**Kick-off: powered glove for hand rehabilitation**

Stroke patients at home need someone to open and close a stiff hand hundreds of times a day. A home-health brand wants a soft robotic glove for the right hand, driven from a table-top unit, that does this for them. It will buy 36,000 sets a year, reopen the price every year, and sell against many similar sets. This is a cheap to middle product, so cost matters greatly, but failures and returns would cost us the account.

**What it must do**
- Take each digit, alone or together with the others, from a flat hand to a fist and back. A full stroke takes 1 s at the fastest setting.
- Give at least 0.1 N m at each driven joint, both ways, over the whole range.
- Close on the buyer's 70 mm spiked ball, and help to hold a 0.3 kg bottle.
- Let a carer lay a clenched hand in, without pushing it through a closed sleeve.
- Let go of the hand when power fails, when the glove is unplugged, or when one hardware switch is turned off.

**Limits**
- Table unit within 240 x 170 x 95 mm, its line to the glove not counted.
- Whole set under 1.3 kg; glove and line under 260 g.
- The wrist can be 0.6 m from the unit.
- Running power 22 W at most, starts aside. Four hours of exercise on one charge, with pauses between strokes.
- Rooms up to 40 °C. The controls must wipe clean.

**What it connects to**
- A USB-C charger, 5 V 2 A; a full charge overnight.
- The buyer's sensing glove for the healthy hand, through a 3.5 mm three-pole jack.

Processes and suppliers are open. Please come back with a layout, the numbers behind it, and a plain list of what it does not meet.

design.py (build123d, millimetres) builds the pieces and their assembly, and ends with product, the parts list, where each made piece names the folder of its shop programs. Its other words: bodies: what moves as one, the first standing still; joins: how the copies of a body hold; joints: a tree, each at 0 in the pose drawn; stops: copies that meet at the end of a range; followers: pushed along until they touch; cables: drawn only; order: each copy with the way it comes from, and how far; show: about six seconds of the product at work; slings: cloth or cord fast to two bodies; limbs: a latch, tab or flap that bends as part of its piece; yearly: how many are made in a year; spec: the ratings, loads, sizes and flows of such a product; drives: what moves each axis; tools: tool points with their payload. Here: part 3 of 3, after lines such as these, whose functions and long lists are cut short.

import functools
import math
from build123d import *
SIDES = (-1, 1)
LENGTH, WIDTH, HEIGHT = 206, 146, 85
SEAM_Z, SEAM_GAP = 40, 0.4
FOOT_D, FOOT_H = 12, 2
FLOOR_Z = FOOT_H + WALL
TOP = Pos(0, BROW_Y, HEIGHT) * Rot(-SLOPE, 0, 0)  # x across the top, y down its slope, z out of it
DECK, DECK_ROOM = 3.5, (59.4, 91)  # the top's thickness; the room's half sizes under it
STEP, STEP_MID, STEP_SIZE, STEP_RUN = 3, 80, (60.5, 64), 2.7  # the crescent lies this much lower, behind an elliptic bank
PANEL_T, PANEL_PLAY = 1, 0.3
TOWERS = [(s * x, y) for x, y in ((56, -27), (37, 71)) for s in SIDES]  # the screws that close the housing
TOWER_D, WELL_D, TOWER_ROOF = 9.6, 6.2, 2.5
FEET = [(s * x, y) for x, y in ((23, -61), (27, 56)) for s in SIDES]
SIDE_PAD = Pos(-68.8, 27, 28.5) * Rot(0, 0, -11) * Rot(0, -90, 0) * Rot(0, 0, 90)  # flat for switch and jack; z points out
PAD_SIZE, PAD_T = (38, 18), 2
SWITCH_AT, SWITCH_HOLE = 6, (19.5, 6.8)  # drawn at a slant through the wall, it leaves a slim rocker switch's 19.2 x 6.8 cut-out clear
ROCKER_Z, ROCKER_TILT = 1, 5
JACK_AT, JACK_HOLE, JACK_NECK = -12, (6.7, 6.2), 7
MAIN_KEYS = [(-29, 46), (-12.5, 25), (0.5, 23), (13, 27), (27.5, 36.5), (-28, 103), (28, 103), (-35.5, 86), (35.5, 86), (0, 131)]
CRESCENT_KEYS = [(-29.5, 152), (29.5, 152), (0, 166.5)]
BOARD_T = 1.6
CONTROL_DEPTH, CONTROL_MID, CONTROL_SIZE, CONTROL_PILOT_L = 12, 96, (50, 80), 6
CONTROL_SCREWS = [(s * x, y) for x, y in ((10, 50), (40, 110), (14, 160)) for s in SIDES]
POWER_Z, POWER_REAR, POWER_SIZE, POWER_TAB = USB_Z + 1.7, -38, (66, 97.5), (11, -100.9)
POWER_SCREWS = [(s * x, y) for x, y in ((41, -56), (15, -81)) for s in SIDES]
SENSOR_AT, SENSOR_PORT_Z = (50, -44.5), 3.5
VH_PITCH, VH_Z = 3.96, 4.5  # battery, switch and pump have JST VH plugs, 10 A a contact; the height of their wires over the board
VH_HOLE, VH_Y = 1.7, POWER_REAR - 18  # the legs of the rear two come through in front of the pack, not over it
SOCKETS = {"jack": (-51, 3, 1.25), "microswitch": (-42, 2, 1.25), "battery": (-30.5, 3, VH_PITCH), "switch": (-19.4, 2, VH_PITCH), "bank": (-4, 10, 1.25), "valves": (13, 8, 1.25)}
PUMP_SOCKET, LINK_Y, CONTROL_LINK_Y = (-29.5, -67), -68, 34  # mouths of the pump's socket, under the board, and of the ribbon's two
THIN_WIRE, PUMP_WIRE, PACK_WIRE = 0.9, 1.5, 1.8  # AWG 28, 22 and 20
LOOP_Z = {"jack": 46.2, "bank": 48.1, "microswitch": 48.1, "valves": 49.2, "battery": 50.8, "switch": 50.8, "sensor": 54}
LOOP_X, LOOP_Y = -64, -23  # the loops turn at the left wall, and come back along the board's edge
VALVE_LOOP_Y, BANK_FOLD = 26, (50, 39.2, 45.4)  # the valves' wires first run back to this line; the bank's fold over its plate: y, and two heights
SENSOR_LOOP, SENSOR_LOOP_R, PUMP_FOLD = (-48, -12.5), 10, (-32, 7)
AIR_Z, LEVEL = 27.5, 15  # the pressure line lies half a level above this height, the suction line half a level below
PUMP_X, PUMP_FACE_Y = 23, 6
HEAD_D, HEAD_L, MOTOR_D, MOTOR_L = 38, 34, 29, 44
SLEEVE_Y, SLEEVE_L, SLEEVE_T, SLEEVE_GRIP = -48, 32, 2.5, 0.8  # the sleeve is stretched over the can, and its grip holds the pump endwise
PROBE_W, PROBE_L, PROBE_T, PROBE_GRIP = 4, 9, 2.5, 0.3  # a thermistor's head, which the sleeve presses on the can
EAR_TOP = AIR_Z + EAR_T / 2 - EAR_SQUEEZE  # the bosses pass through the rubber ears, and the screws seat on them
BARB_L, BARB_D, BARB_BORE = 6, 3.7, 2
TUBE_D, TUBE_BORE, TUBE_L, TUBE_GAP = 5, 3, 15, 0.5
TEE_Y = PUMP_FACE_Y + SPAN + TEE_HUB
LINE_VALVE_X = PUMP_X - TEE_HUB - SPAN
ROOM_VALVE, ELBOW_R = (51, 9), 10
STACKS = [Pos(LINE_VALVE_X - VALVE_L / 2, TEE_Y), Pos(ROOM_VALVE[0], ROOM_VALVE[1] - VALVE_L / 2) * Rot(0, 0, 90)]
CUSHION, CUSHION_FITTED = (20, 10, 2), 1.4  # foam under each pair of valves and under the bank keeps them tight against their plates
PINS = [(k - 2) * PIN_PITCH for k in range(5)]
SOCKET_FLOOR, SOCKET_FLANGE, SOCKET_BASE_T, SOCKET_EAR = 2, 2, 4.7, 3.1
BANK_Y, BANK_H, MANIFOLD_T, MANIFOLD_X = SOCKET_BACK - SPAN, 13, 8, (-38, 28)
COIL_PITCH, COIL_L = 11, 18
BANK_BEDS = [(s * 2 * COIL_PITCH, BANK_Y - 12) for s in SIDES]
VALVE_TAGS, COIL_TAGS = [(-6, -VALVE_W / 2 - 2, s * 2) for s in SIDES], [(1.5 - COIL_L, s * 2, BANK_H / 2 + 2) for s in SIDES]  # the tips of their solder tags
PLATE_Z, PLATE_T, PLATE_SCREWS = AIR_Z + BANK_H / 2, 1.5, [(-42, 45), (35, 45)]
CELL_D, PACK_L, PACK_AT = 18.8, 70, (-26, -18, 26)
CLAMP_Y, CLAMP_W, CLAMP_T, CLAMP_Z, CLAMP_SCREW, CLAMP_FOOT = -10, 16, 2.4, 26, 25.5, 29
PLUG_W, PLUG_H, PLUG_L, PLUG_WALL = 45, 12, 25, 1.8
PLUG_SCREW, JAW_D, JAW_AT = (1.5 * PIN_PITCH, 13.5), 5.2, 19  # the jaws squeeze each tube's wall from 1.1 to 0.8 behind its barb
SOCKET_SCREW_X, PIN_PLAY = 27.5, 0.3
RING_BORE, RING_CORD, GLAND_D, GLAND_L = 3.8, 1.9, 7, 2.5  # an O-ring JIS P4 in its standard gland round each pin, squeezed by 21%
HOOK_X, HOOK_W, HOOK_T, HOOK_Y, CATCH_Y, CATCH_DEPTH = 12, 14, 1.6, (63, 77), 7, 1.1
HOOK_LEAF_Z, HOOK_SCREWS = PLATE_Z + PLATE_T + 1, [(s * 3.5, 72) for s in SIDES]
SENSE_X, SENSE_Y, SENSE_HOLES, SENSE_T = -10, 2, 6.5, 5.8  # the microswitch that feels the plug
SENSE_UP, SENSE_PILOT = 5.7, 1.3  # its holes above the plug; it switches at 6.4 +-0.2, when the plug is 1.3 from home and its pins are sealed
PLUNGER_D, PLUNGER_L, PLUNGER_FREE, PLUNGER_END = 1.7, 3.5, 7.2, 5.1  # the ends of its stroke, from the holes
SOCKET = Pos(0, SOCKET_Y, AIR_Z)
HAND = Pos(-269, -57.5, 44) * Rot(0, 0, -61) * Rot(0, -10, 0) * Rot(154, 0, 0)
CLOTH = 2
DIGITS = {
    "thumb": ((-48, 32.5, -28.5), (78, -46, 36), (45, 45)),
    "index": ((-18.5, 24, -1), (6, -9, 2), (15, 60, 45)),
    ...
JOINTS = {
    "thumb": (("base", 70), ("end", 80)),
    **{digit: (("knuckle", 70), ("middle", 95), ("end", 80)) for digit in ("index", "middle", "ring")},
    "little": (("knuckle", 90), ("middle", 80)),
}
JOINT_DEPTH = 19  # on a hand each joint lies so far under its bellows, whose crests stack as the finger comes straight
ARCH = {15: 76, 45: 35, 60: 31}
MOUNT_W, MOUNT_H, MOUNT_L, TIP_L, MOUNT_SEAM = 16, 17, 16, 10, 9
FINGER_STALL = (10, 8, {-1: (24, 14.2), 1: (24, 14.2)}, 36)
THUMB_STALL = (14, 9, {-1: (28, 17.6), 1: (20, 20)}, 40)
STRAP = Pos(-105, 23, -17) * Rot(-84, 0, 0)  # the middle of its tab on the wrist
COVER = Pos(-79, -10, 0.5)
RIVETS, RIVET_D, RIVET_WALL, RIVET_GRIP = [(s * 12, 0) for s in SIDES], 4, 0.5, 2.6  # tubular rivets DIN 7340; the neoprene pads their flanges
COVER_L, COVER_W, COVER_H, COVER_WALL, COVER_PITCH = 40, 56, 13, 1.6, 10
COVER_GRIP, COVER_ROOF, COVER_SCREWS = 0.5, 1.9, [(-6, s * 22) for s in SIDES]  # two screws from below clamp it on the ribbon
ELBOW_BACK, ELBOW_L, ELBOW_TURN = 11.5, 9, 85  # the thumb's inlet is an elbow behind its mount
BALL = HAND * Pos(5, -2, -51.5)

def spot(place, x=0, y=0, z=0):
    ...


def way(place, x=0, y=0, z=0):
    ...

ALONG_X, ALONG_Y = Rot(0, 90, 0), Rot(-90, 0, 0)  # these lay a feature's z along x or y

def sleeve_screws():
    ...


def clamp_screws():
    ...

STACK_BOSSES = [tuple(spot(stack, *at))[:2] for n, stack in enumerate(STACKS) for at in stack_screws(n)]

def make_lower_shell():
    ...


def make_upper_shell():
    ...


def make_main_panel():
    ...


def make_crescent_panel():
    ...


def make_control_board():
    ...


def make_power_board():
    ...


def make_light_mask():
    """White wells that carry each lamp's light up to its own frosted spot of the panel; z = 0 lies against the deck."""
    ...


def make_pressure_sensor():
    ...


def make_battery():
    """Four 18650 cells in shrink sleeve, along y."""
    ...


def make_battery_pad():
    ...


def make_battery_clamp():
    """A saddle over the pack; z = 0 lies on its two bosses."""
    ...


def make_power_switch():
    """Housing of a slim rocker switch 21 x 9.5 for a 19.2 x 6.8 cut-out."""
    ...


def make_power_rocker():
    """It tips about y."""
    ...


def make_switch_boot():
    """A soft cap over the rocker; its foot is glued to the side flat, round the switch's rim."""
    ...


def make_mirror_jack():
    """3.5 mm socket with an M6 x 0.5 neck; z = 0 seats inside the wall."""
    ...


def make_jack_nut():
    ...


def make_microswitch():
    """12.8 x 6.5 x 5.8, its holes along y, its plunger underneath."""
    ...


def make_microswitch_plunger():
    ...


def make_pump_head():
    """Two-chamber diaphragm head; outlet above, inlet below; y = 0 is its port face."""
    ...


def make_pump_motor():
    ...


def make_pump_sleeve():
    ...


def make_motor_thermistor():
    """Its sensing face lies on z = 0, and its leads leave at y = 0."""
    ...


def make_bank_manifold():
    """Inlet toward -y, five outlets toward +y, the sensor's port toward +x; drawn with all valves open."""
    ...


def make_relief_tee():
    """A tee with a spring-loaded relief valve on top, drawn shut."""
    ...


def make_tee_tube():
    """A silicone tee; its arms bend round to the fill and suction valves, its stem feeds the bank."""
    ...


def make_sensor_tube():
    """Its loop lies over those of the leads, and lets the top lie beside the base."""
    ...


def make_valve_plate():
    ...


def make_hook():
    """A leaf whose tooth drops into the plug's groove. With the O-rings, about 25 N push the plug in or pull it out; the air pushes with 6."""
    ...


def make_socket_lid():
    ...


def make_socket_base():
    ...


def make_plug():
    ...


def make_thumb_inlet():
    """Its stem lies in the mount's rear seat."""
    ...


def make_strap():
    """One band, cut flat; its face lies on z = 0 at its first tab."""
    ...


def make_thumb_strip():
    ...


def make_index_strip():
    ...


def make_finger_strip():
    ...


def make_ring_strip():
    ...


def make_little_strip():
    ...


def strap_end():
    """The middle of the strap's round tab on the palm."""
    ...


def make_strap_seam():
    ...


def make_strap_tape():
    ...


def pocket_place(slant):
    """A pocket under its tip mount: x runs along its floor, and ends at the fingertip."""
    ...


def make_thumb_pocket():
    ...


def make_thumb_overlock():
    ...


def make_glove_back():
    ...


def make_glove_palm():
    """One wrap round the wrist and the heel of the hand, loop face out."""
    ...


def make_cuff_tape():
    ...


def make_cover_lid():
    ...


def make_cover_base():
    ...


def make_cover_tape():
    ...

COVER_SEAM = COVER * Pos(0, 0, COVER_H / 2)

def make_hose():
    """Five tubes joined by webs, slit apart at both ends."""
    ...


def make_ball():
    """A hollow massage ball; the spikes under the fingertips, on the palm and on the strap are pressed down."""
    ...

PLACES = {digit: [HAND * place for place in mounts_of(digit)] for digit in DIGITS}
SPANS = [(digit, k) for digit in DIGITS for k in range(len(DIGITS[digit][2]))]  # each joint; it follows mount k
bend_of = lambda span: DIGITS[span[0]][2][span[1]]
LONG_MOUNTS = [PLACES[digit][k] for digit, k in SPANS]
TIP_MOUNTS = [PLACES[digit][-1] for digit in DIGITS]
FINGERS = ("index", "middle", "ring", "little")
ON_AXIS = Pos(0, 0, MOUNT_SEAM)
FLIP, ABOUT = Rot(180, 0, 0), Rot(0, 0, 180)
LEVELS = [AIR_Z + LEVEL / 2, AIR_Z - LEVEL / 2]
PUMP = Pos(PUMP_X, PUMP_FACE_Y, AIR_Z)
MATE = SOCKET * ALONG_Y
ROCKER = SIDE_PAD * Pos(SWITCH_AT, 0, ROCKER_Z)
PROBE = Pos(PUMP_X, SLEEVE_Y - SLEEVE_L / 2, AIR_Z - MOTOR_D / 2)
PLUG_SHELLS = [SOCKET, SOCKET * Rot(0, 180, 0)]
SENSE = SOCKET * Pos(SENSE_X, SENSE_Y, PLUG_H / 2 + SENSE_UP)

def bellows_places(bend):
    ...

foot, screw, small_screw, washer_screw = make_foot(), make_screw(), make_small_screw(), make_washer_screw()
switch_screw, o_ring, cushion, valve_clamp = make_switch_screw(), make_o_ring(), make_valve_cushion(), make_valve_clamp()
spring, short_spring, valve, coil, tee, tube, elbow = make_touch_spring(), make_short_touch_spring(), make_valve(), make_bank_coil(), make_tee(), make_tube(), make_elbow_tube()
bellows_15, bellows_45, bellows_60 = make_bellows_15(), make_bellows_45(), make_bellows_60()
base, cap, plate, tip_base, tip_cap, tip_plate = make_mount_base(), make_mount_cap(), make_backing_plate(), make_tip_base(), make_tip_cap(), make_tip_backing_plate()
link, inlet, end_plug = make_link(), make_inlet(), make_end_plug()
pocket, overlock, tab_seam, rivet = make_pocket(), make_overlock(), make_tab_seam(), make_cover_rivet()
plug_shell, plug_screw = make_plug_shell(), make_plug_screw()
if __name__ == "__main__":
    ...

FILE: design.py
    assembly = Compound(children=[
        Location() * make_lower_shell(),  # Lower shell-1
        Location() * make_upper_shell(),  # Upper shell-1
        TOP * Pos(0, 0, -PANEL_T) * make_main_panel(),  # Main panel-1
        TOP * Pos(0, 0, -STEP - PANEL_T) * make_crescent_panel(),  # Crescent panel-1
        *[Pos(x, y, FOOT_H) * foot for x, y in FEET],  # Foot
        *[Pos(x, y, SEAM_Z - TOWER_ROOF) * FLIP * screw for x, y in TOWERS],  # Screw
        *[Pos(x, y, POWER_Z) * FLIP * screw for x, y in POWER_SCREWS],  # Screw
        *[Pos(x, y, CLAMP_Z + CLAMP_T + 0.4) * screw for x, y in clamp_screws()],  # Screw
        *[Pos(x, y, PLATE_Z + PLATE_T) * screw for x, y in PLATE_SCREWS],  # Screw
        *[Pos(x, y, AIR_Z + LEVEL + PLATE_T) * screw for x, y in STACK_BOSSES],  # Screw
        *[TOP * Pos(x, y, -CONTROL_DEPTH - BOARD_T) * FLIP * small_screw for x, y in CONTROL_SCREWS],  # Small screw
        *[MATE * Pos(s * SOCKET_SCREW_X, 0, -SOCKET_FLOOR - SOCKET_FLANGE) * FLIP * small_screw for s in SIDES],  # Small screw
        *[HAND * COVER_SEAM * Pos(x, y, -COVER_ROOF) * FLIP * small_screw for x, y in COVER_SCREWS],  # Small screw
        *[Pos(HOOK_X + x, y, PLATE_Z) * FLIP * small_screw for x, y in HOOK_SCREWS],  # Small screw
        *[SENSE * Pos(s * SENSE_HOLES / 2, SENSE_T, 0) * ALONG_Y * switch_screw for s in SIDES],  # Switch screw
        *[Pos(x, y, EAR_TOP) * washer_screw for x, y in sleeve_screws()],  # Washer screw
        TOP * Pos(0, 0, -CONTROL_DEPTH - BOARD_T) * make_control_board(),  # Control board-1
        Pos(0, 0, POWER_Z) * make_power_board(),  # Power board-1
        TOP * Pos(0, 0, -DECK) * make_light_mask(),  # Light mask-1
        *[TOP * Pos(x, y, -CONTROL_DEPTH) * spring for x, y in MAIN_KEYS],  # Touch spring
        *[TOP * Pos(x, y, -CONTROL_DEPTH) * short_spring for x, y in CRESCENT_KEYS],  # Short touch spring
        Pos(*SENSOR_AT, POWER_Z + BOARD_T) * make_pressure_sensor(),  # Pressure sensor-1
        Pos(PACK_AT[0], CLAMP_Y, FLOOR_Z) * make_battery_pad(),  # Battery pad-1
        Pos(*PACK_AT) * make_battery(),  # Battery-1
        Pos(PACK_AT[0], CLAMP_Y, CLAMP_Z) * make_battery_clamp(),  # Battery clamp-1
        SIDE_PAD * Pos(SWITCH_AT, 0, 0) * make_power_switch(),  # Power switch-1
        ROCKER * Rot(0, ROCKER_TILT, 0) * make_power_rocker(),  # Power rocker-1
        SIDE_PAD * Pos(JACK_AT, 0, -PAD_T - 0.15) * make_mirror_jack(),  # Mirror jack-1
        SIDE_PAD * Pos(JACK_AT, 0, 0) * make_jack_nut(),  # Jack nut-1
        SIDE_PAD * Pos(SWITCH_AT, 0, 0) * make_switch_boot(),  # Switch boot-1
        SENSE * make_microswitch(),  # Microswitch-1
        SENSE * Pos(0, SENSE_T / 2, -SENSE_UP) * make_microswitch_plunger(),  # Microswitch plunger-1
        PUMP * make_pump_head(),  # Pump head-1
        PUMP * make_pump_motor(),  # Pump motor-1
        Pos(PUMP_X, SLEEVE_Y, AIR_Z) * make_pump_sleeve(),  # Pump sleeve-1
        PROBE * make_motor_thermistor(),  # Motor thermistor-1
        *[Pos(LINE_VALVE_X, TEE_Y, z) * valve for z in LEVELS],  # Valve
        *[Pos(*ROOM_VALVE, z) * Rot(0, 0, 90) * valve for z in LEVELS],  # Valve
        *[stack * Pos(0, 0, AIR_Z - LEVEL - CUSHION_FITTED) * cushion for stack in STACKS],  # Valve cushion

        *[Pos(x, y, AIR_Z - BANK_H / 2 - CUSHION_FITTED) * Rot(0, 0, 90) * cushion for x, y in BANK_BEDS],  # Valve cushion
        *[stack * Pos(0, 0, AIR_Z + LEVEL + n * PLATE_T) * Rot(0, n * 180, 0) * valve_clamp for n, stack in enumerate(STACKS)],  # Valve clamp
        Pos(0, BANK_Y, AIR_Z) * make_bank_manifold(),  # Bank manifold-1
        *[Pos((k - 2) * COIL_PITCH, BANK_Y - MANIFOLD_T, AIR_Z) * Rot(0, 0, 90) * coil for k in range(5)],  # Bank coil
        Pos(PUMP_X, TEE_Y, LEVELS[0]) * make_relief_tee(),  # Relief tee-1
        Pos(PUMP_X, TEE_Y, LEVELS[1]) * tee,  # Tee-1
        *[Pos(PUMP_X, PUMP_FACE_Y + TUBE_GAP, z) * ALONG_Y * tube for z in LEVELS],  # Tube
        *[Pos(LINE_VALVE_X + TUBE_GAP, TEE_Y, z) * ALONG_X * tube for z in LEVELS],  # Tube
        *[Pos(x, BANK_Y + TUBE_GAP, AIR_Z) * ALONG_Y * tube for x in PINS],  # Tube
        *[Pos(0, 0, z) * elbow for z in LEVELS],  # Elbow tube
        Pos(0, TEE_Y, AIR_Z) * make_tee_tube(),  # Tee tube-1
        Location() * make_sensor_tube(),  # Sensor tube-1
        Pos(0, 0, PLATE_Z) * make_valve_plate(),  # Valve plate-1
        Pos(HOOK_X, 0, 0) * make_hook(),  # Hook-1
        MATE * make_socket_lid(),  # Socket lid-1
        *[MATE * Pos(x, 0, -SOCKET_FLOOR - GLAND_L / 2) * o_ring for x in PINS],  # O-ring
        MATE * Pos(0, 0, -SOCKET_FLOOR) * make_socket_base(),  # Socket base-1
        MATE * make_plug(),  # Plug-1
        *[place * plug_shell for place in PLUG_SHELLS],  # Plug shell
        *[place * Pos(-PLUG_SCREW[0], PLUG_SCREW[1], PLUG_H / 2 - 2) * plug_screw for place in PLUG_SHELLS],  # Plug screw
        Location() * make_hose(),  # Hose-1
        HAND * make_glove_back(),  # Glove back-1
        HAND * make_glove_palm(),  # Glove palm-1
        HAND * make_cuff_tape(),  # Cuff tape-1
        HAND * STRAP * make_strap(),  # Strap-1
        *[HAND * STRAP * place * tab_seam for place in (Location(), strap_end() * ABOUT)],  # Tab seam
        HAND * STRAP * make_strap_seam(),  # Strap seam-1
        HAND * STRAP * strap_end() * Pos(0, 0, -CLOTH) * make_strap_tape(),  # Strap tape-1
        HAND * COVER * make_cover_tape(),  # Cover tape-1
        *[HAND * COVER * Pos(x, y, COVER_WALL) * rivet for x, y in RIVETS],  # Cover rivet
        HAND * COVER_SEAM * FLIP * make_cover_base(),  # Cover base-1
        HAND * COVER_SEAM * make_cover_lid(),  # Cover lid-1
        *[place * bellows_15 for place in bellows_places(15)],  # Bellows 15
        *[place * bellows_45 for place in bellows_places(45)],  # Bellows 45
        *[place * bellows_60 for place in bellows_places(60)],  # Bellows 60
        *[place * base for place in LONG_MOUNTS],  # Mount base
        *[place * cap for place in LONG_MOUNTS],  # Mount cap
        *[place * plate for place in LONG_MOUNTS],  # Backing plate
        *[place * tip_base for place in TIP_MOUNTS],  # Tip base
        *[place * tip_cap for place in TIP_MOUNTS],  # Tip cap
        *[place * tip_plate for place in TIP_MOUNTS],  # Tip backing plate
        PLACES["thumb"][0] * ON_AXIS * Rot(ELBOW_TURN, 0, 0) * ALONG_X * ABOUT * make_thumb_inlet(),  # Thumb inlet-1
        *[PLACES[digit][0] * ON_AXIS * ALONG_X * inlet for digit in FINGERS],  # Inlet
        *[PLACES[digit][k] * ON_AXIS * ALONG_X * link for digit, k in SPANS if k],  # Link
        *[place * ON_AXIS * Pos(MOUNT_L / 2 - TIP_L / 2, 0, 0) * Rot(0, -90, 0) * end_plug for place in TIP_MOUNTS],  # End plug
        PLACES["thumb"][0] * make_thumb_strip(),  # Thumb strip-1
        PLACES["index"][0] * make_index_strip(),  # Index strip-1
        PLACES["middle"][0] * make_finger_strip(),  # Finger strip-1
        PLACES["ring"][0] * make_ring_strip(),  # Ring strip-1
        PLACES["little"][0] * make_little_strip(),  # Little strip-1
        PLACES["thumb"][-1] * make_thumb_overlock(),  # Thumb overlock-1
        PLACES["thumb"][-1] * pocket_place(THUMB_STALL[-1]) * make_thumb_pocket(),  # Thumb pocket-1
        *[PLACES[digit][-1] * overlock for digit in FINGERS],  # Overlock
        *[PLACES[digit][-1] * pocket_place(FINGER_STALL[-1]) * pocket for digit in FINGERS],  # Pocket
        BALL * make_ball(),  # Ball-1
    ])


# ================================================================ the product
def names(piece, first, last=0):
    return [f"{piece}-{n}" for n in (range(first, last + 1) if last else range(1, first + 1))]


def xyz(vector):
    return [round(v, 4) for v in vector]


def put(copies, direction=(0, 0, 1), travel=60):
    return {"put": [copies] if isinstance(copies, str) else copies, "from": xyz(direction), "travel": travel}


def made(name, material, finish, **more):
    return name, {"folder": name.lower().replace(" ", "_"), "material": material, "finish": finish, **more}


def bought(name, what, material, finish, grams, **more):
    return name, {"bought": what, "material": material, "finish": finish, "grams": grams, **more}


def thread(male, d, pitch, z0, z1):
    return [{"male": male, "d": d, "pitch": pitch, "from": [0, 0, z0], "to": [0, 0, z1]}]


GLOSS, BLACK, WHITE, NEOPRENE, MILKY = "#0d0d10 plastic", "#18181a plastic", "#f2f2f0 plastic", "#141414 fabric", "#e4e2dc rubber"
STRIPS = {"thumb": "Thumb strip", "index": "Index strip", "middle": "Finger strip", "ring": "Ring strip", "little": "Little strip"}
PUMP_UNIT = "diaphragm air pump 7.4 V 12 W, 10 l/min, +100 / -60 kPa"
SWITCH_UNIT = "slim snap-in rocker switch 21 x 9.5, 10 A"
SENSE_UNIT = "microswitch 12.8 x 6.5 x 5.8 with long-stroke pin plunger, 2.1 mm travel, 0.1 A"
BANK_UNIT = "bank of five solenoid valves, normally open, 7.4 V 0.9 W each"
PIECES = dict([
    *[made(name, "ABS", GLOSS) for name in ("Lower shell", "Upper shell")],
    *[made(name, "PC", "#0d0d10 tinted translucent plastic") for name in ("Main panel", "Crescent panel")],  # the displays shine through; the print on its back is frosted over each lamp
    *[made(name, "ABS", BLACK) for name in ("Battery clamp", "Socket lid", "Socket base", "Plug", "Plug shell", "Cover base", "Cover lid")],
    *[made(name, "ABS", BLACK, set=True) for name in ("Backing plate", "Tip backing plate")],
    *[made(name, "ABS", WHITE) for name in ("Light mask", "Mount base", "Mount cap", "Tip base", "Tip cap")],
    *[made(name, "PVC", WHITE) for name in ("Inlet", "Thumb inlet", "Link", "End plug")],  # rigid PVC
    made("Hook", "acetal (POM)", WHITE),
    *[made(f"Bellows {bend}", "LDPE", BLACK, flexible=True) for bend in ARCH],
    # neoprene 2 mm, faced with loop cloth
    *[made(name, "fabric", NEOPRENE) for name in ("Glove back", "Glove palm", "Strap", *STRIPS.values(), "Thumb pocket", "Pocket")],
    *[made(name, "rubber", "black rubber") for name in ("Pump sleeve", "Switch boot")],
    *[made(name, "galvanised steel DX51D", "zinc steel") for name in ("Valve plate", "Valve clamp")],
    *[made(name, "phosphor bronze", "bronze") for name in ("Touch spring", "Short touch spring")],
    *[made(name, "FR4", "green plastic") for name in ("Control board", "Power board")],
    bought("Foot", "self-adhesive rubber foot 12 x 2", "rubber", "black rubber", 0.3),
    ("Screw", {"bought": "TAPPING 2.9x9.5"}),
    ("Small screw", {"bought": "TAPPING 2.2x6.5"}),
    ("Plug screw", {"bought": "TAPPING 2.2x8"}),
    ("Switch screw", {"bought": "TAPPING 1.7x10"}),
    ("O-ring", {"bought": "ORING 3.8x1.9", "material": "rubber NBR"}),
    bought("Battery pad", "self-adhesive EVA foam pad 30 x 40 x 4", "foam", "black rubber", 0.5),
    bought("Valve cushion", "self-adhesive EVA foam pad 20 x 10 x 2", "foam", "black rubber", 0.05),
    bought("Washer screw", "washer-head tapping screw 2.9 x 10", "steel", "zinc steel", 0.8, threads=thread(True, 2.9, -1.1, 0, -10)),
    bought("Pressure sensor", "gauge pressure sensor +-100 kPa, 5 V, radial port", "PA6-GF30", BLACK, 0.7),
    bought("Battery", "lithium-ion pack 2S2P 18650, 7.4 V 6000 mAh, with protection board and thermistor", "steel", "#2f62b5 plastic", 195),
    bought("Power switch", SWITCH_UNIT, "PA6", BLACK, 2.8),
    bought("Power rocker", SWITCH_UNIT, "PA6", BLACK, 0.9),
    bought("Mirror jack", "three-pole 3.5 mm panel jack, long neck", "PA6", BLACK, 1.2, threads=thread(True, 6, 0.5, 0, JACK_NECK - 1)),
    bought("Jack nut", "jack nut M6 x 0.5", "brass", "blackened steel", 0.4, threads=thread(False, 6, 0.5, 0, 1.8)),
    bought("Microswitch", SENSE_UNIT, "PA6", BLACK, 0.5),
    bought("Microswitch plunger", SENSE_UNIT, "acetal (POM)", WHITE, 0.02),
    bought("Pump head", PUMP_UNIT, "ABS", WHITE, 40),
    bought("Pump motor", PUMP_UNIT, "steel", "zinc steel", 95),
    bought("Motor thermistor", "NTC thermistor 10k, flat insulated head 4 x 2.5 x 9, with leads, to 125 C", "PPS-GF40", BLACK, 0.3),
    bought("Valve", "two-way solenoid air valve, normally open, 7.4 V 0.9 W", "steel", "zinc steel", 14),
    bought("Bank manifold", BANK_UNIT, "ABS", BLACK, 8),
    bought("Bank coil", BANK_UNIT, "steel", "zinc steel", 11),
    bought("Tee", "barbed tee for 3 mm tube", "PP", WHITE, 0.4),
    bought("Relief tee", "barbed tee for 3 mm tube with relief valve, opens at 105 to 115 kPa", "PP", WHITE, 1),
    bought("Tube", "silicone tube 3 x 5, 15 long", "silicone", MILKY, 0.2),
    bought("Elbow tube", "silicone tube 3 x 5, 35 long", "silicone", MILKY, 0.5),
    bought("Tee tube", "silicone tee tube, 3 mm bore", "silicone", MILKY, 1.2),
    bought("Sensor tube", "silicone tube 2 x 4, 330 long", "silicone", MILKY, 3.6),
    bought("Hose", "five-bore ribbon hose, tubes 3 x 5.5", "TPU", "#141416 rubber", 90),
    *[bought(name, f"polyester overlock thread, tan, {metres} m", "fabric", "#c9975a fabric", 0.2) for name, metres in (("Overlock", 1.5), ("Thumb overlock", 1.6))],
    bought("Tab seam", "polyester sewing thread, black", "fabric", "#262626 fabric", 0.02),
    bought("Strap seam", "polyester sewing thread, black, 0.1 m", "fabric", "#262626 fabric", 0.01),
    bought("Cuff tape", "sew-on hook tape 25 wide, 55 long", "fabric", NEOPRENE, 0.5),
    bought("Strap tape", "sew-on hook tape, dot of 24", "fabric", NEOPRENE, 0.2),
    bought("Cover tape", "polyester webbing 25 wide, 110 long, doubled", "fabric", NEOPRENE, 0.9),
    bought("Cover rivet", "tubular rivet 4 x 0.5 x 5, DIN 7340, steel, grips 2.6", "steel", "zinc steel", 0.3, set=True),
    bought("Ball", "spiked massage ball 70 mm", "TPE", "#22aee0 plastic", 30, prop=True),
])


def mount_names(digit, k):
    """Base, cap, backing plate and the air fitting of a digit's mount k."""
    n = list(DIGITS).index(digit) + 1
    if k == len(DIGITS[digit][2]):
        return [f"{piece}-{n}" for piece in ("Tip base", "Tip cap", "Tip backing plate", "End plug")]
    m = SPANS.index((digit, k)) + 1
    return [f"Mount base-{m}", f"Mount cap-{m}", f"Backing plate-{m}", f"Link-{m - n}" if k else "Thumb inlet-1" if digit == "thumb" else f"Inlet-{n - 1}"]


def bellows_name(span):
    return f"Bellows {bend_of(span)}-{[other for other in SPANS if bend_of(other) == bend_of(span)].index(span) + 1}"


def cloth_names(digit):
    """A digit's strip, seam and pocket."""
    if digit == "thumb":
        return [f"Thumb {piece}-1" for piece in ("strip", "overlock", "pocket")]
    n = FINGERS.index(digit) + 1
    return [f"{STRIPS[digit]}-1", *(f"{piece}-{n}" for piece in ("Overlock", "Pocket"))]


joint_of = lambda digit, k: f"{digit} {JOINTS[digit][k][0]}"
body_of = lambda digit, k: f"{digit} link {k}" if k else "glove"
bodies = {"frame": ["Lower shell-1"], "rocker": ["Power rocker-1"], "plunger": ["Microswitch plunger-1"], "glove": [f"{name}-1" for name in ("Plug", "Hose", "Cover base", "Cover lid", "Cover tape", "Glove back", "Glove palm", "Cuff tape", "Strap", "Strap seam", "Strap tape", "Ball")] + names("Tab seam", 2) + names("Cover rivet", 2) + names("Plug shell", 2) + names("Plug screw", 2) + names("Small screw", 9, 10)}
joints = [
    {"name": "power", "type": "hinge", "on": "frame", "moves": "rocker", "at": xyz(spot(ROCKER)), "axis": xyz(way(ROCKER, y=1)), "range": [-2 * ROCKER_TILT, 0], "holds_by": ["Power switch-1", "Power rocker-1"]},
    {"name": "plug", "type": "slide", "on": "frame", "moves": "glove", "at": xyz(spot(SOCKET)), "axis": [0, 1, 0], "range": [0, LENGTH], "comes_out": True, "holds_by": ["Hook-1", "Plug-1"]},
    {"name": "plug feeler", "type": "slide", "on": "frame", "moves": "plunger", "at": xyz(spot(SENSE, 0, SENSE_T / 2, -SENSE_UP)), "axis": [0, 0, 1], "range": [round(SENSE_UP - end, 1) for end in (PLUNGER_FREE, PLUNGER_END)]},
]
drives, slings, joins, flows, finger_steps = [], [], [], [], []
for digit, (_, _, bends) in DIGITS.items():
    places, last, inlet_name = PLACES[digit], len(bends), mount_names(digit, 0)[3]
    strip_name, seam_name, pocket_name = cloth_names(digit)
    chain, bases, plates, caps = [{"put": [inlet_name]}], [], [], []
    for k, place in enumerate(places):
        base_name, cap_name, plate_name, fitting = mount_names(digit, k)
        bodies.setdefault(body_of(digit, k), []).extend(mount_names(digit, k))
        joins += [[cap_name, base_name, "snap"], [plate_name, base_name, "stake"]]  # the strip is pinched between the two
        bases.append(put(base_name, way(place, z=1), 8))
        plates.append(put(plate_name, way(place, z=-1), 10))
        caps.append(put(cap_name, way(place, z=1), 15))
        if k == last:
            break
        folds, far_fitting, bend = bellows_name((digit, k)), mount_names(digit, k + 1)[3], bends[k]
        bodies[body_of(digit, k)].append(folds)
        joins += [[fitting, folds, "press"], [far_fitting, folds, "press"]]
        chain += [put(folds, way(place, x=1), 10), put(far_fitting, way(places[k + 1], x=1), 10)]
        hinge = spot(place, MOUNT_L / 2 + (ARCH[bend] - MOUNT_SEAM - CLOTH / 2) * math.tan(math.radians(bend / 2)), 0, -CLOTH / 2)
        joints.append({"name": joint_of(digit, k), "type": "hinge", "on": body_of(digit, k), "moves": body_of(digit, k + 1), "at": xyz(hinge), "axis": xyz(way(place, y=1)), "range": [-bend, JOINTS[digit][k][1] - bend], "flexes": folds})
        drives.append({"joint": joint_of(digit, k), "by": [folds, far_fitting], "rated": 0.1, "peak": 0.12, "speed": JOINTS[digit][k][1]})
    bodies[body_of(digit, last)].append(strip_name)
    bodies[body_of(digit, last - 1)] += [pocket_name, seam_name]
    slings.append([strip_name, "glove", body_of(digit, last)])
    slings += [[name, body_of(digit, last - 1), body_of(digit, last)] for name in (pocket_name, seam_name)]
    joins += [[name, strip_name, "sew"] for name in (pocket_name, "Glove back-1")]
    joins.append([pocket_name, seam_name, "sew"])  # the overlock goes through the strip, and binds the pocket to its edge
    joins.append([inlet_name, "Hose-1", "press"])
    laid_in = put(f"@{digit} chain", way(places[0] * Rot(0, sum(bends) / 2, 0), z=1), 30)
    finger_steps.append({"group": f"{digit} chain", "steps": chain})
    finger_steps.append({"group": digit, "steps": [{"put": [strip_name]}] + bases + plates + [laid_in] + caps + [put(pocket_name, way(places[-2], z=-1), 6), {"put": [seam_name], "in_place": "threaded"}]})
    flows.append({"of": "air", "bar": 1, "in": xyz(spot(PUMP, 0, BARB_L - 1, LEVEL / 2)), "out": xyz(spot(places[-1] * ON_AXIS, -TIP_L / 2)), "bore": 1.5})

joins += [[f"{panel} panel-1", "Upper shell-1", "glue"] for panel in ("Main", "Crescent")]
joins += [[name, "Lower shell-1", "glue"] for name in names("Foot", 4) + names("Valve cushion", 4) + ["Battery pad-1", "Switch boot-1"]]
joins += [[name, "Control board-1", "solder"] for name in names("Touch spring", len(MAIN_KEYS)) + names("Short touch spring", len(CRESCENT_KEYS))]
joins += [
    ["Light mask-1", "Control board-1", "press"],  # only until it is shut in under the deck
    ["Pressure sensor-1", "Power board-1", "solder"],
    ["Power switch-1", "Lower shell-1", "snap"],
    ["Pump motor-1", "Pump sleeve-1", "press"],
    ["Motor thermistor-1", "Pump motor-1", "glue"],  # heat-conducting adhesive
    ["Plug-1", "Hose-1", "press"],
    ["Glove palm-1", "Glove back-1", "sew"],  # along the thumb's side only: the hand is laid in, and the cuff's tape and the strap shut the palm over it
    *[[name, "Glove back-1", "sew"] for name in ("Strap-1", "Cuff tape-1", "Cover tape-1")],
    ["Thumb strip-1", "Glove palm-1", "sew"],
    *[[name, "Strap-1", "sew"] for name in ("Strap tape-1", "Strap seam-1", *names("Tab seam", 2))],
    *[[name, held, "stake"] for name in names("Cover rivet", 2) for held in ("Cover base-1", "Cover tape-1")],
]
TEES = ["Relief tee-1", "Tee-1"]  # on the pump's outlet and on its inlet
PLUMBING = {
    **{f"Tube-{n}": ("Pump head-1", name) for n, name in enumerate(TEES, 1)},
    **{f"Tube-{n + 2}": (name, f"Valve-{n}") for n, name in enumerate(TEES, 1)},
    **{f"Elbow tube-{n}": (name, f"Valve-{n + 2}") for n, name in enumerate(TEES, 1)},
    **{name: ("Bank manifold-1", "Socket base-1") for name in names("Tube", 5, 9)},
    "Tee tube-1": ("Valve-1", "Valve-2", "Bank manifold-1"),
    "Sensor tube-1": ("Bank manifold-1", "Pressure sensor-1"),
}
joins += [[name, end, "press"] for name, ends in PLUMBING.items() for end in ends]

BACK, FRONT, LEFT, RIGHT, BELOW = (0, 1, 0), (0, -1, 0), (-1, 0, 0), (1, 0, 0), (0, 0, -1)
order = [
    {"put": ["Lower shell-1"]},
    put(["Power switch-1", "Power rocker-1"], way(SIDE_PAD, z=1), 25),
    {"put": ["Mirror jack-1"], "path": [xyz(way(SIDE_PAD, z=-JACK_NECK - 2)), [0, 0, 40]]},
    put("Jack nut-1", way(SIDE_PAD, z=1), 8),
    put("Switch boot-1", way(SIDE_PAD, z=1), 15),
    {"group": "socket", "steps": [
        {"put": ["Socket base-1"]}, put(names("O-ring", 5), BACK, 8), put("Socket lid-1", BACK, 8), put(names("Small screw", 7, 8), FRONT, 10),
        put(["Microswitch-1", "Microswitch plunger-1"], BACK, 15), put(names("Switch screw", 2), BACK, 15),
    ]},
    {"group": "air", "steps": [
        {"put": ["Pump head-1", "Pump motor-1"]}, put("Pump sleeve-1", FRONT, 50), put("Motor thermistor-1", FRONT, 20),
        put(names("Tube", 2), BACK, 10), put(TEES, BACK, 10), put(names("Tube", 3, 4), LEFT, 10), *[put(name, LEFT, 10) for name in names("Valve", 2)],
        put(names("Elbow tube", 2), RIGHT, 10), *[put(name, FRONT, 10) for name in names("Valve", 3, 4)], put("Tee tube-1", LEFT, 10), put(["Bank manifold-1", *names("Bank coil", 5)], BACK, 10),
        put(names("Tube", 5, 9), BACK, 10), put("@socket", BACK, 10),
    ]},
    put(names("Valve cushion", 4)), put("@air"),
    put(names("Washer screw", 4)), put(names("Valve clamp", 2)), put(names("Screw", 13, 16)),
    {"group": "plate", "steps": [{"put": ["Valve plate-1"]}, put("Hook-1", travel=8), put(names("Small screw", 11, 12), BELOW, 10)]},
    put("@plate"), put(names("Screw", 11, 12)),
    put("Battery pad-1"), put("Battery-1"), put("Battery clamp-1"), put(names("Screw", 9, 10)),
    {"group": "keys", "steps": [{"put": ["Control board-1"]}, put(names("Touch spring", len(MAIN_KEYS)) + names("Short touch spring", len(CRESCENT_KEYS)), way(TOP, z=1), 15), put("Light mask-1", way(TOP, z=1), 15)]},
    {"group": "power", "steps": [{"put": ["Power board-1"]}, put("Pressure sensor-1", travel=10)]},
    {"group": "top", "steps": [
        {"put": ["Upper shell-1"]}, put(["Main panel-1", "Crescent panel-1"], way(TOP, z=1), 10),
        put("@keys", way(TOP, z=-1), 50), put(names("Small screw", 6), way(TOP, z=-1), 40),
        {"put": ["@power"], "path": [[0, 2, 0], [0, 0, -20]]}, put(names("Screw", 5, 8), BELOW, 20),
    ]},
    {"put": ["Sensor tube-1"], "in_place": "threaded"},  # it goes on with the leads, while the top lies upside down to the left of the base
    put("@top"),
    put(names("Screw", 4), BELOW, 50), put(names("Foot", 4), BELOW, 5),
    *finger_steps,
    {"group": "back", "steps": [{"put": ["Glove back-1"]}, put("Cuff tape-1", way(HAND, y=1), 10)]},
    {"group": "glove", "steps": [
        {"put": ["Cover base-1"]}, put("Cover tape-1", way(HAND, z=-1), 10), put(names("Cover rivet", 2), way(HAND, z=-1), 10),
        {"put": ["Hose-1"], "in_place": "threaded"}, put("Cover lid-1", way(HAND, z=1), 15), put(names("Small screw", 9, 10), way(HAND, z=-1), 15), put("Plug-1", FRONT, 30),
        put("Plug shell-1", travel=10), put("Plug shell-2", BELOW, 10), put("Plug screw-1", travel=12), put("Plug screw-2", BELOW, 12),
        put("@back", way(HAND, z=-1), 40), put("Glove palm-1", way(HAND, z=-1), 30),
        *[{"put": [f"@{digit}"], "path": [xyz(way(PLACES[digit][0], x=MOUNT_L / 2)), xyz(way(PLACES[digit][0], 62, 0, 41))]} for digit in DIGITS],
        {"put": ["Strap-1"], "in_place": "wound"}, put("Strap tape-1", way(HAND * STRAP * strap_end(), y=1), 30), {"put": ["Strap seam-1", *names("Tab seam", 2)], "in_place": "threaded"},
    ]},
    put("@glove", BACK, 30),
    put("Ball-1", way(HAND, z=-1), 80),
]


def lead(d, colour, *points, corners=()):
    """A wire that curves through points, and then runs straight from corner to corner, with bends of a little over three diameters."""
    points, run = [Vector(p) for p in points], [Vector(p) for p in (points[-1], *corners)]
    ways = [points[min(k + 1, len(points) - 1)] - points[max(k - 1, 0)] for k in range(len(points))]
    if corners:
        ways[-1] = run[1] - run[0]
        for before, corner, after in zip(run, run[1:], run[2:]):
            into, out = (corner - before).normalized(), (after - corner).normalized()
            cut = 3.3 * d * math.tan(math.radians(into.get_angle(out)) / 2)
            points += [corner - into * cut, corner + out * cut]
            ways += [into, out]
        points.append(run[-1])
        ways.append(run[-1] - run[-2])
    return {"d": d, "finish": f"{colour} plastic", "through": [["frame", xyz(point), xyz(along.normalized())] for point, along in zip(points, ways)]}


def to_socket(name, pin, points, loop):
    """A wire that rises through points, follows the corners of its loop, and ends in one pin of a plug at the power board's rear edge."""
    x, pins, pitch = SOCKETS[name]
    d, high = (PACK_WIRE, VH_Z) if pitch == VH_PITCH else (THIN_WIRE, 2)
    x, z = x + (pin - (pins - 1) / 2) * pitch, POWER_Z + BOARD_T + high
    colours = {"battery": ("yellow", "black", "red"), "jack": ("red", "yellow", "black")}.get(name, ("red", "black") * pins)
    flat = [(*corner, LOOP_Z[name])[:3] for corner in (*loop, (x, loop[-1][1]), (x, POWER_REAR + 12 - 4 * d))]
    contact = (x, POWER_REAR - (8 if pitch == VH_PITCH else 3), z)
    leg = [(x, VH_Y, POWER_Z + BOARD_T + d / 2)] if name == "battery" else []
    return lead(d, colours[pin], *points, corners=[*flat, (x, POWER_REAR + 6 - 4 * d, z), contact, *leg])


def hairpin(y, lane):
    """Out to the left wall along y, and back; lane 0 is the outermost."""
    return [(LOOP_X + lane, y), (LOOP_X + lane, LOOP_Y + lane)]


def pack_loop(lane):
    """Battery and switch wires lie side by side in an S."""
    shift = lane * (PACK_WIRE + 0.1)
    return [(-8 + shift, 13 + shift), (-8 + shift, 1 - shift), (-51 + shift, 1 - shift), (-51 + shift, -26.2 + shift)]


# Rails: VBUS, 5 V 2 A from the USB-C socket, feeds the step-up charger, which charges the pack at 1 A through a 2 A fuse and watches its thermistor.
# VBAT, 7.4 V from the pack through a slow 4 A fuse and the rocker switch, which is the stop, feeds the pump (1.6 A; 5 A stalled) through a resettable 2 A fuse, and, through a 1.5 A fuse, nine coils (0.12 A each).
# It carries 3 A at the most in running, and 6.8 A at a start on a full pack; the plugs of battery, switch and pump, and the switch itself, bear 10 A.
# +5V, 0.2 A from the regulator behind the switch, feeds the controller, touch chips, displays, lamps, sounder and pressure sensor.
# Pump: MOSFET Q1, pump lead. Finger valves: Q2 to Q6, the bank's ten wires. Fill, suction, exhaust and intake valves: Q7 to Q10, one plug of eight wires.
# Pressure sensor: soldered to the power board. The thermistor on the motor's can stops the pump at 70 C: two wires in the pump's plug.
# Microswitch and mirror jack: controller inputs, their own leads. All signals: the 20-way ribbon, pin 1 to pin 20.
# All nine valves are normally open. Suction and exhaust shut: the hand closes. Fill and intake shut: it opens. A finger's valve shut: it stays.
# Without power every finger is vented. The pump is pulsed down to 7.4 V, and stalls at the 100 kPa that the bellows bear.
# If the pulsing fails, the relief valve on the pump's outlet opens at 105 to 115 kPa.
cables = []
for pin in range(3):
    x, y = PACK_AT[0] - CELL_D / 2, pack_loop(pin)[0][1]
    cables.append(to_socket("battery", pin, [(x, y, PACK_AT[2] + CELL_D - 0.3)], [(x, y), *pack_loop(pin)]))
    tag = spot(SIDE_PAD, JACK_AT + (pin - 1) * 2.8, -5.4 if pin == 1 else 3.6, -PAD_T - 13)
    x, y, turn = -50, 8 + pin, -22 + pin
    cables.append(to_socket("jack", pin, [tag, tag + (3, -1, 3), (x, y, 42.5)], [(x, y), (turn, y), (turn, 1.5 - pin)]))
for pin, s in enumerate(SIDES):
    tag, x = spot(SIDE_PAD, SWITCH_AT + 7 * pin, -2.4, -18), -50 + 2 * pin
    cables.append(to_socket("switch", pin, [tag, (x, tag.Y + 1 - 4 * pin, 43)], [(x, tag.Y + 1 - 4 * pin), (x, pack_loop(3 + pin)[0][1]), *pack_loop(3 + pin)]))
    x, y, turn, across = SENSE_X + 5 * s, 29 - pin, -31 + pin, 66 - pin
    cables.append(to_socket("microswitch", pin, [spot(SENSE, 5.08 * s, SENSE_T / 2 - 0.6, 3.6), (x, 84, 42.8), (x, 76, 41)], [(x, across, 41), (turn, across, 41), (turn, 48, 41), (turn, 37), (turn, y), *hairpin(y, pin)]))
    for n, z in enumerate(LEVELS):
        lane = 2 * n + pin
        tag, x, y = spot(Pos(LINE_VALVE_X, TEE_Y, z), *VALVE_TAGS[1 - pin]), 1.5 - 1.2 * lane, 10 - lane
        cables.append(to_socket("valves", lane, [tag, (x - 1, tag.Y - 4.5, tag.Z + 3.5), (x, y, 45.5)], [(x, y), (x, VALVE_LOOP_Y - lane), *hairpin(VALVE_LOOP_Y - lane, lane)]))
        tag, x, y, far = spot(Pos(*ROOM_VALVE, z) * Rot(0, 0, 90), *VALVE_TAGS[1 - pin]), -8 - lane, 3 - lane, VALVE_LOOP_Y - 4 - lane
        cables.append(to_socket("valves", 4 + lane, [tag, tag + (2, -lane / 2, 4), (62, y, 45.5)], [(62, y), (x, y), (x, far), *hairpin(far, 4 + lane)]))
    for k in range(5):
        lane, (rear, low, high) = 2 * k + pin, BANK_FOLD
        tag, y = spot(Pos((k - 2) * COIL_PITCH, BANK_Y - MANIFOLD_T, AIR_Z) * Rot(0, 0, 90), *COIL_TAGS[1 - pin]), 27 - lane
        fold = [(tag.Y, low), (rear, low), (rear, high), (tag.Y + 2, high), (tag.Y - 4, LOOP_Z["bank"])]
        cables.append(to_socket("bank", lane, [tag], [*((tag.X, *corner) for corner in fold), (tag.X, y), *hairpin(y, 2 + lane)]))
# the motor's two wires and the thermistor's share a plug, and fold to and fro in the empty nose of the base
pump_tags = [spot(PUMP, -10 * s, -HEAD_L - MOTOR_L - 3, -1.2) for s in SIDES] + [spot(PROBE, -0.8 * s, 0.3, -PROBE_T / 2) for s in SIDES]
for pin, (tag, colour) in enumerate(zip(pump_tags, ("black", "red", "white", "white"))):
    x, y, lane = PUMP_SOCKET[0], PUMP_SOCKET[1] + (pin - 1.5) * VH_PITCH, pump_tags[0].Y + 1.7 * (pin - 1)
    top, upper, lower, bottom = (POWER_Z - VH_Z - 6.7 * PUMP_WIRE * k for k in range(4))
    bottom, (left, right) = min(bottom, tag.Z), PUMP_FOLD
    fold = [(tag.X - 4 * (pin == 0), lane, bottom), (left, lane, bottom), (left, lane, lower), (right, lane, lower), (right, lane, upper), (x - 10, y, upper), (x - 10, y, top), (x + 11, y, top)]
    cables.append(lead(PUMP_WIRE, colour, tag, corners=fold))
link_z, link_end = POWER_Z + BOARD_T + 1.5, TOP * Pos(0, CONTROL_LINK_Y, -CONTROL_DEPTH - BOARD_T - 1.5)
for x in (k - 9.5 for k in range(20)):
    cables.append(lead(0.9, "grey", (x, LINK_Y + 2, link_z), (x, LINK_Y - 2, link_z + 0.2), (x, LINK_Y - 13, link_z + 9), spot(link_end, x, -10), spot(link_end, x, 2)))

loads = [{"in": bellows_name(span), "bar": 1} for span in SPANS] + [{"joint": drive["joint"], "newton_metres": drive["peak"]} for drive in drives]
OPEN = {joint["name"]: joint["range"][0] for joint in joints if "flexes" in joint}
product = {
    "name": "Pneumatic hand rehabilitation trainer",
    "yearly": 36000,
    "pieces": PIECES,
    "bodies": bodies,
    "joins": joins,
    "joints": joints,
    "stops": [{"joint": "plug", "at": 0, "between": ["Plug-1", "Socket lid-1"]}],
    "limbs": [{"name": "latch", "of": "Hook-1", "box": [[-HOOK_W, HOOK_Y[1], AIR_Z], [HOOK_W, LENGTH / 2, SEAM_Z]], "at": [0, HOOK_Y[1], HOOK_LEAF_Z + HOOK_T / 2], "axis": [1, 0, 0], "range": [0, 5.5]}],
    "followers": [{"joint": "latch", "between": ["latch", "Plug-1"], "toward": -1}, {"joint": "plug feeler", "between": ["Microswitch plunger-1", "Plug-1"], "toward": -1}],
    "drives": drives,
    "slings": slings,
    "tools": [{"on": name, "at": xyz(spot(place, 0, 0, MOUNT_SEAM - JOINT_DEPTH)), "payload_kg": 0.06} for name, place in zip(names("Tip backing plate", 5), TIP_MOUNTS)],
    "cables": cables,
    "order": order,
    "show": [{"move": OPEN, "seconds": 1.5}, *[{"move": {name: 0 for name in OPEN if name.startswith(digit)}, "seconds": 0.9} for digit in ("index", "middle", "ring", "little", "thumb")]],
    "spec": {"grams": 1150, "volts": 7.4, "watts": 22, "run_hours": 4, "flows": flows, "loads": loads},
}
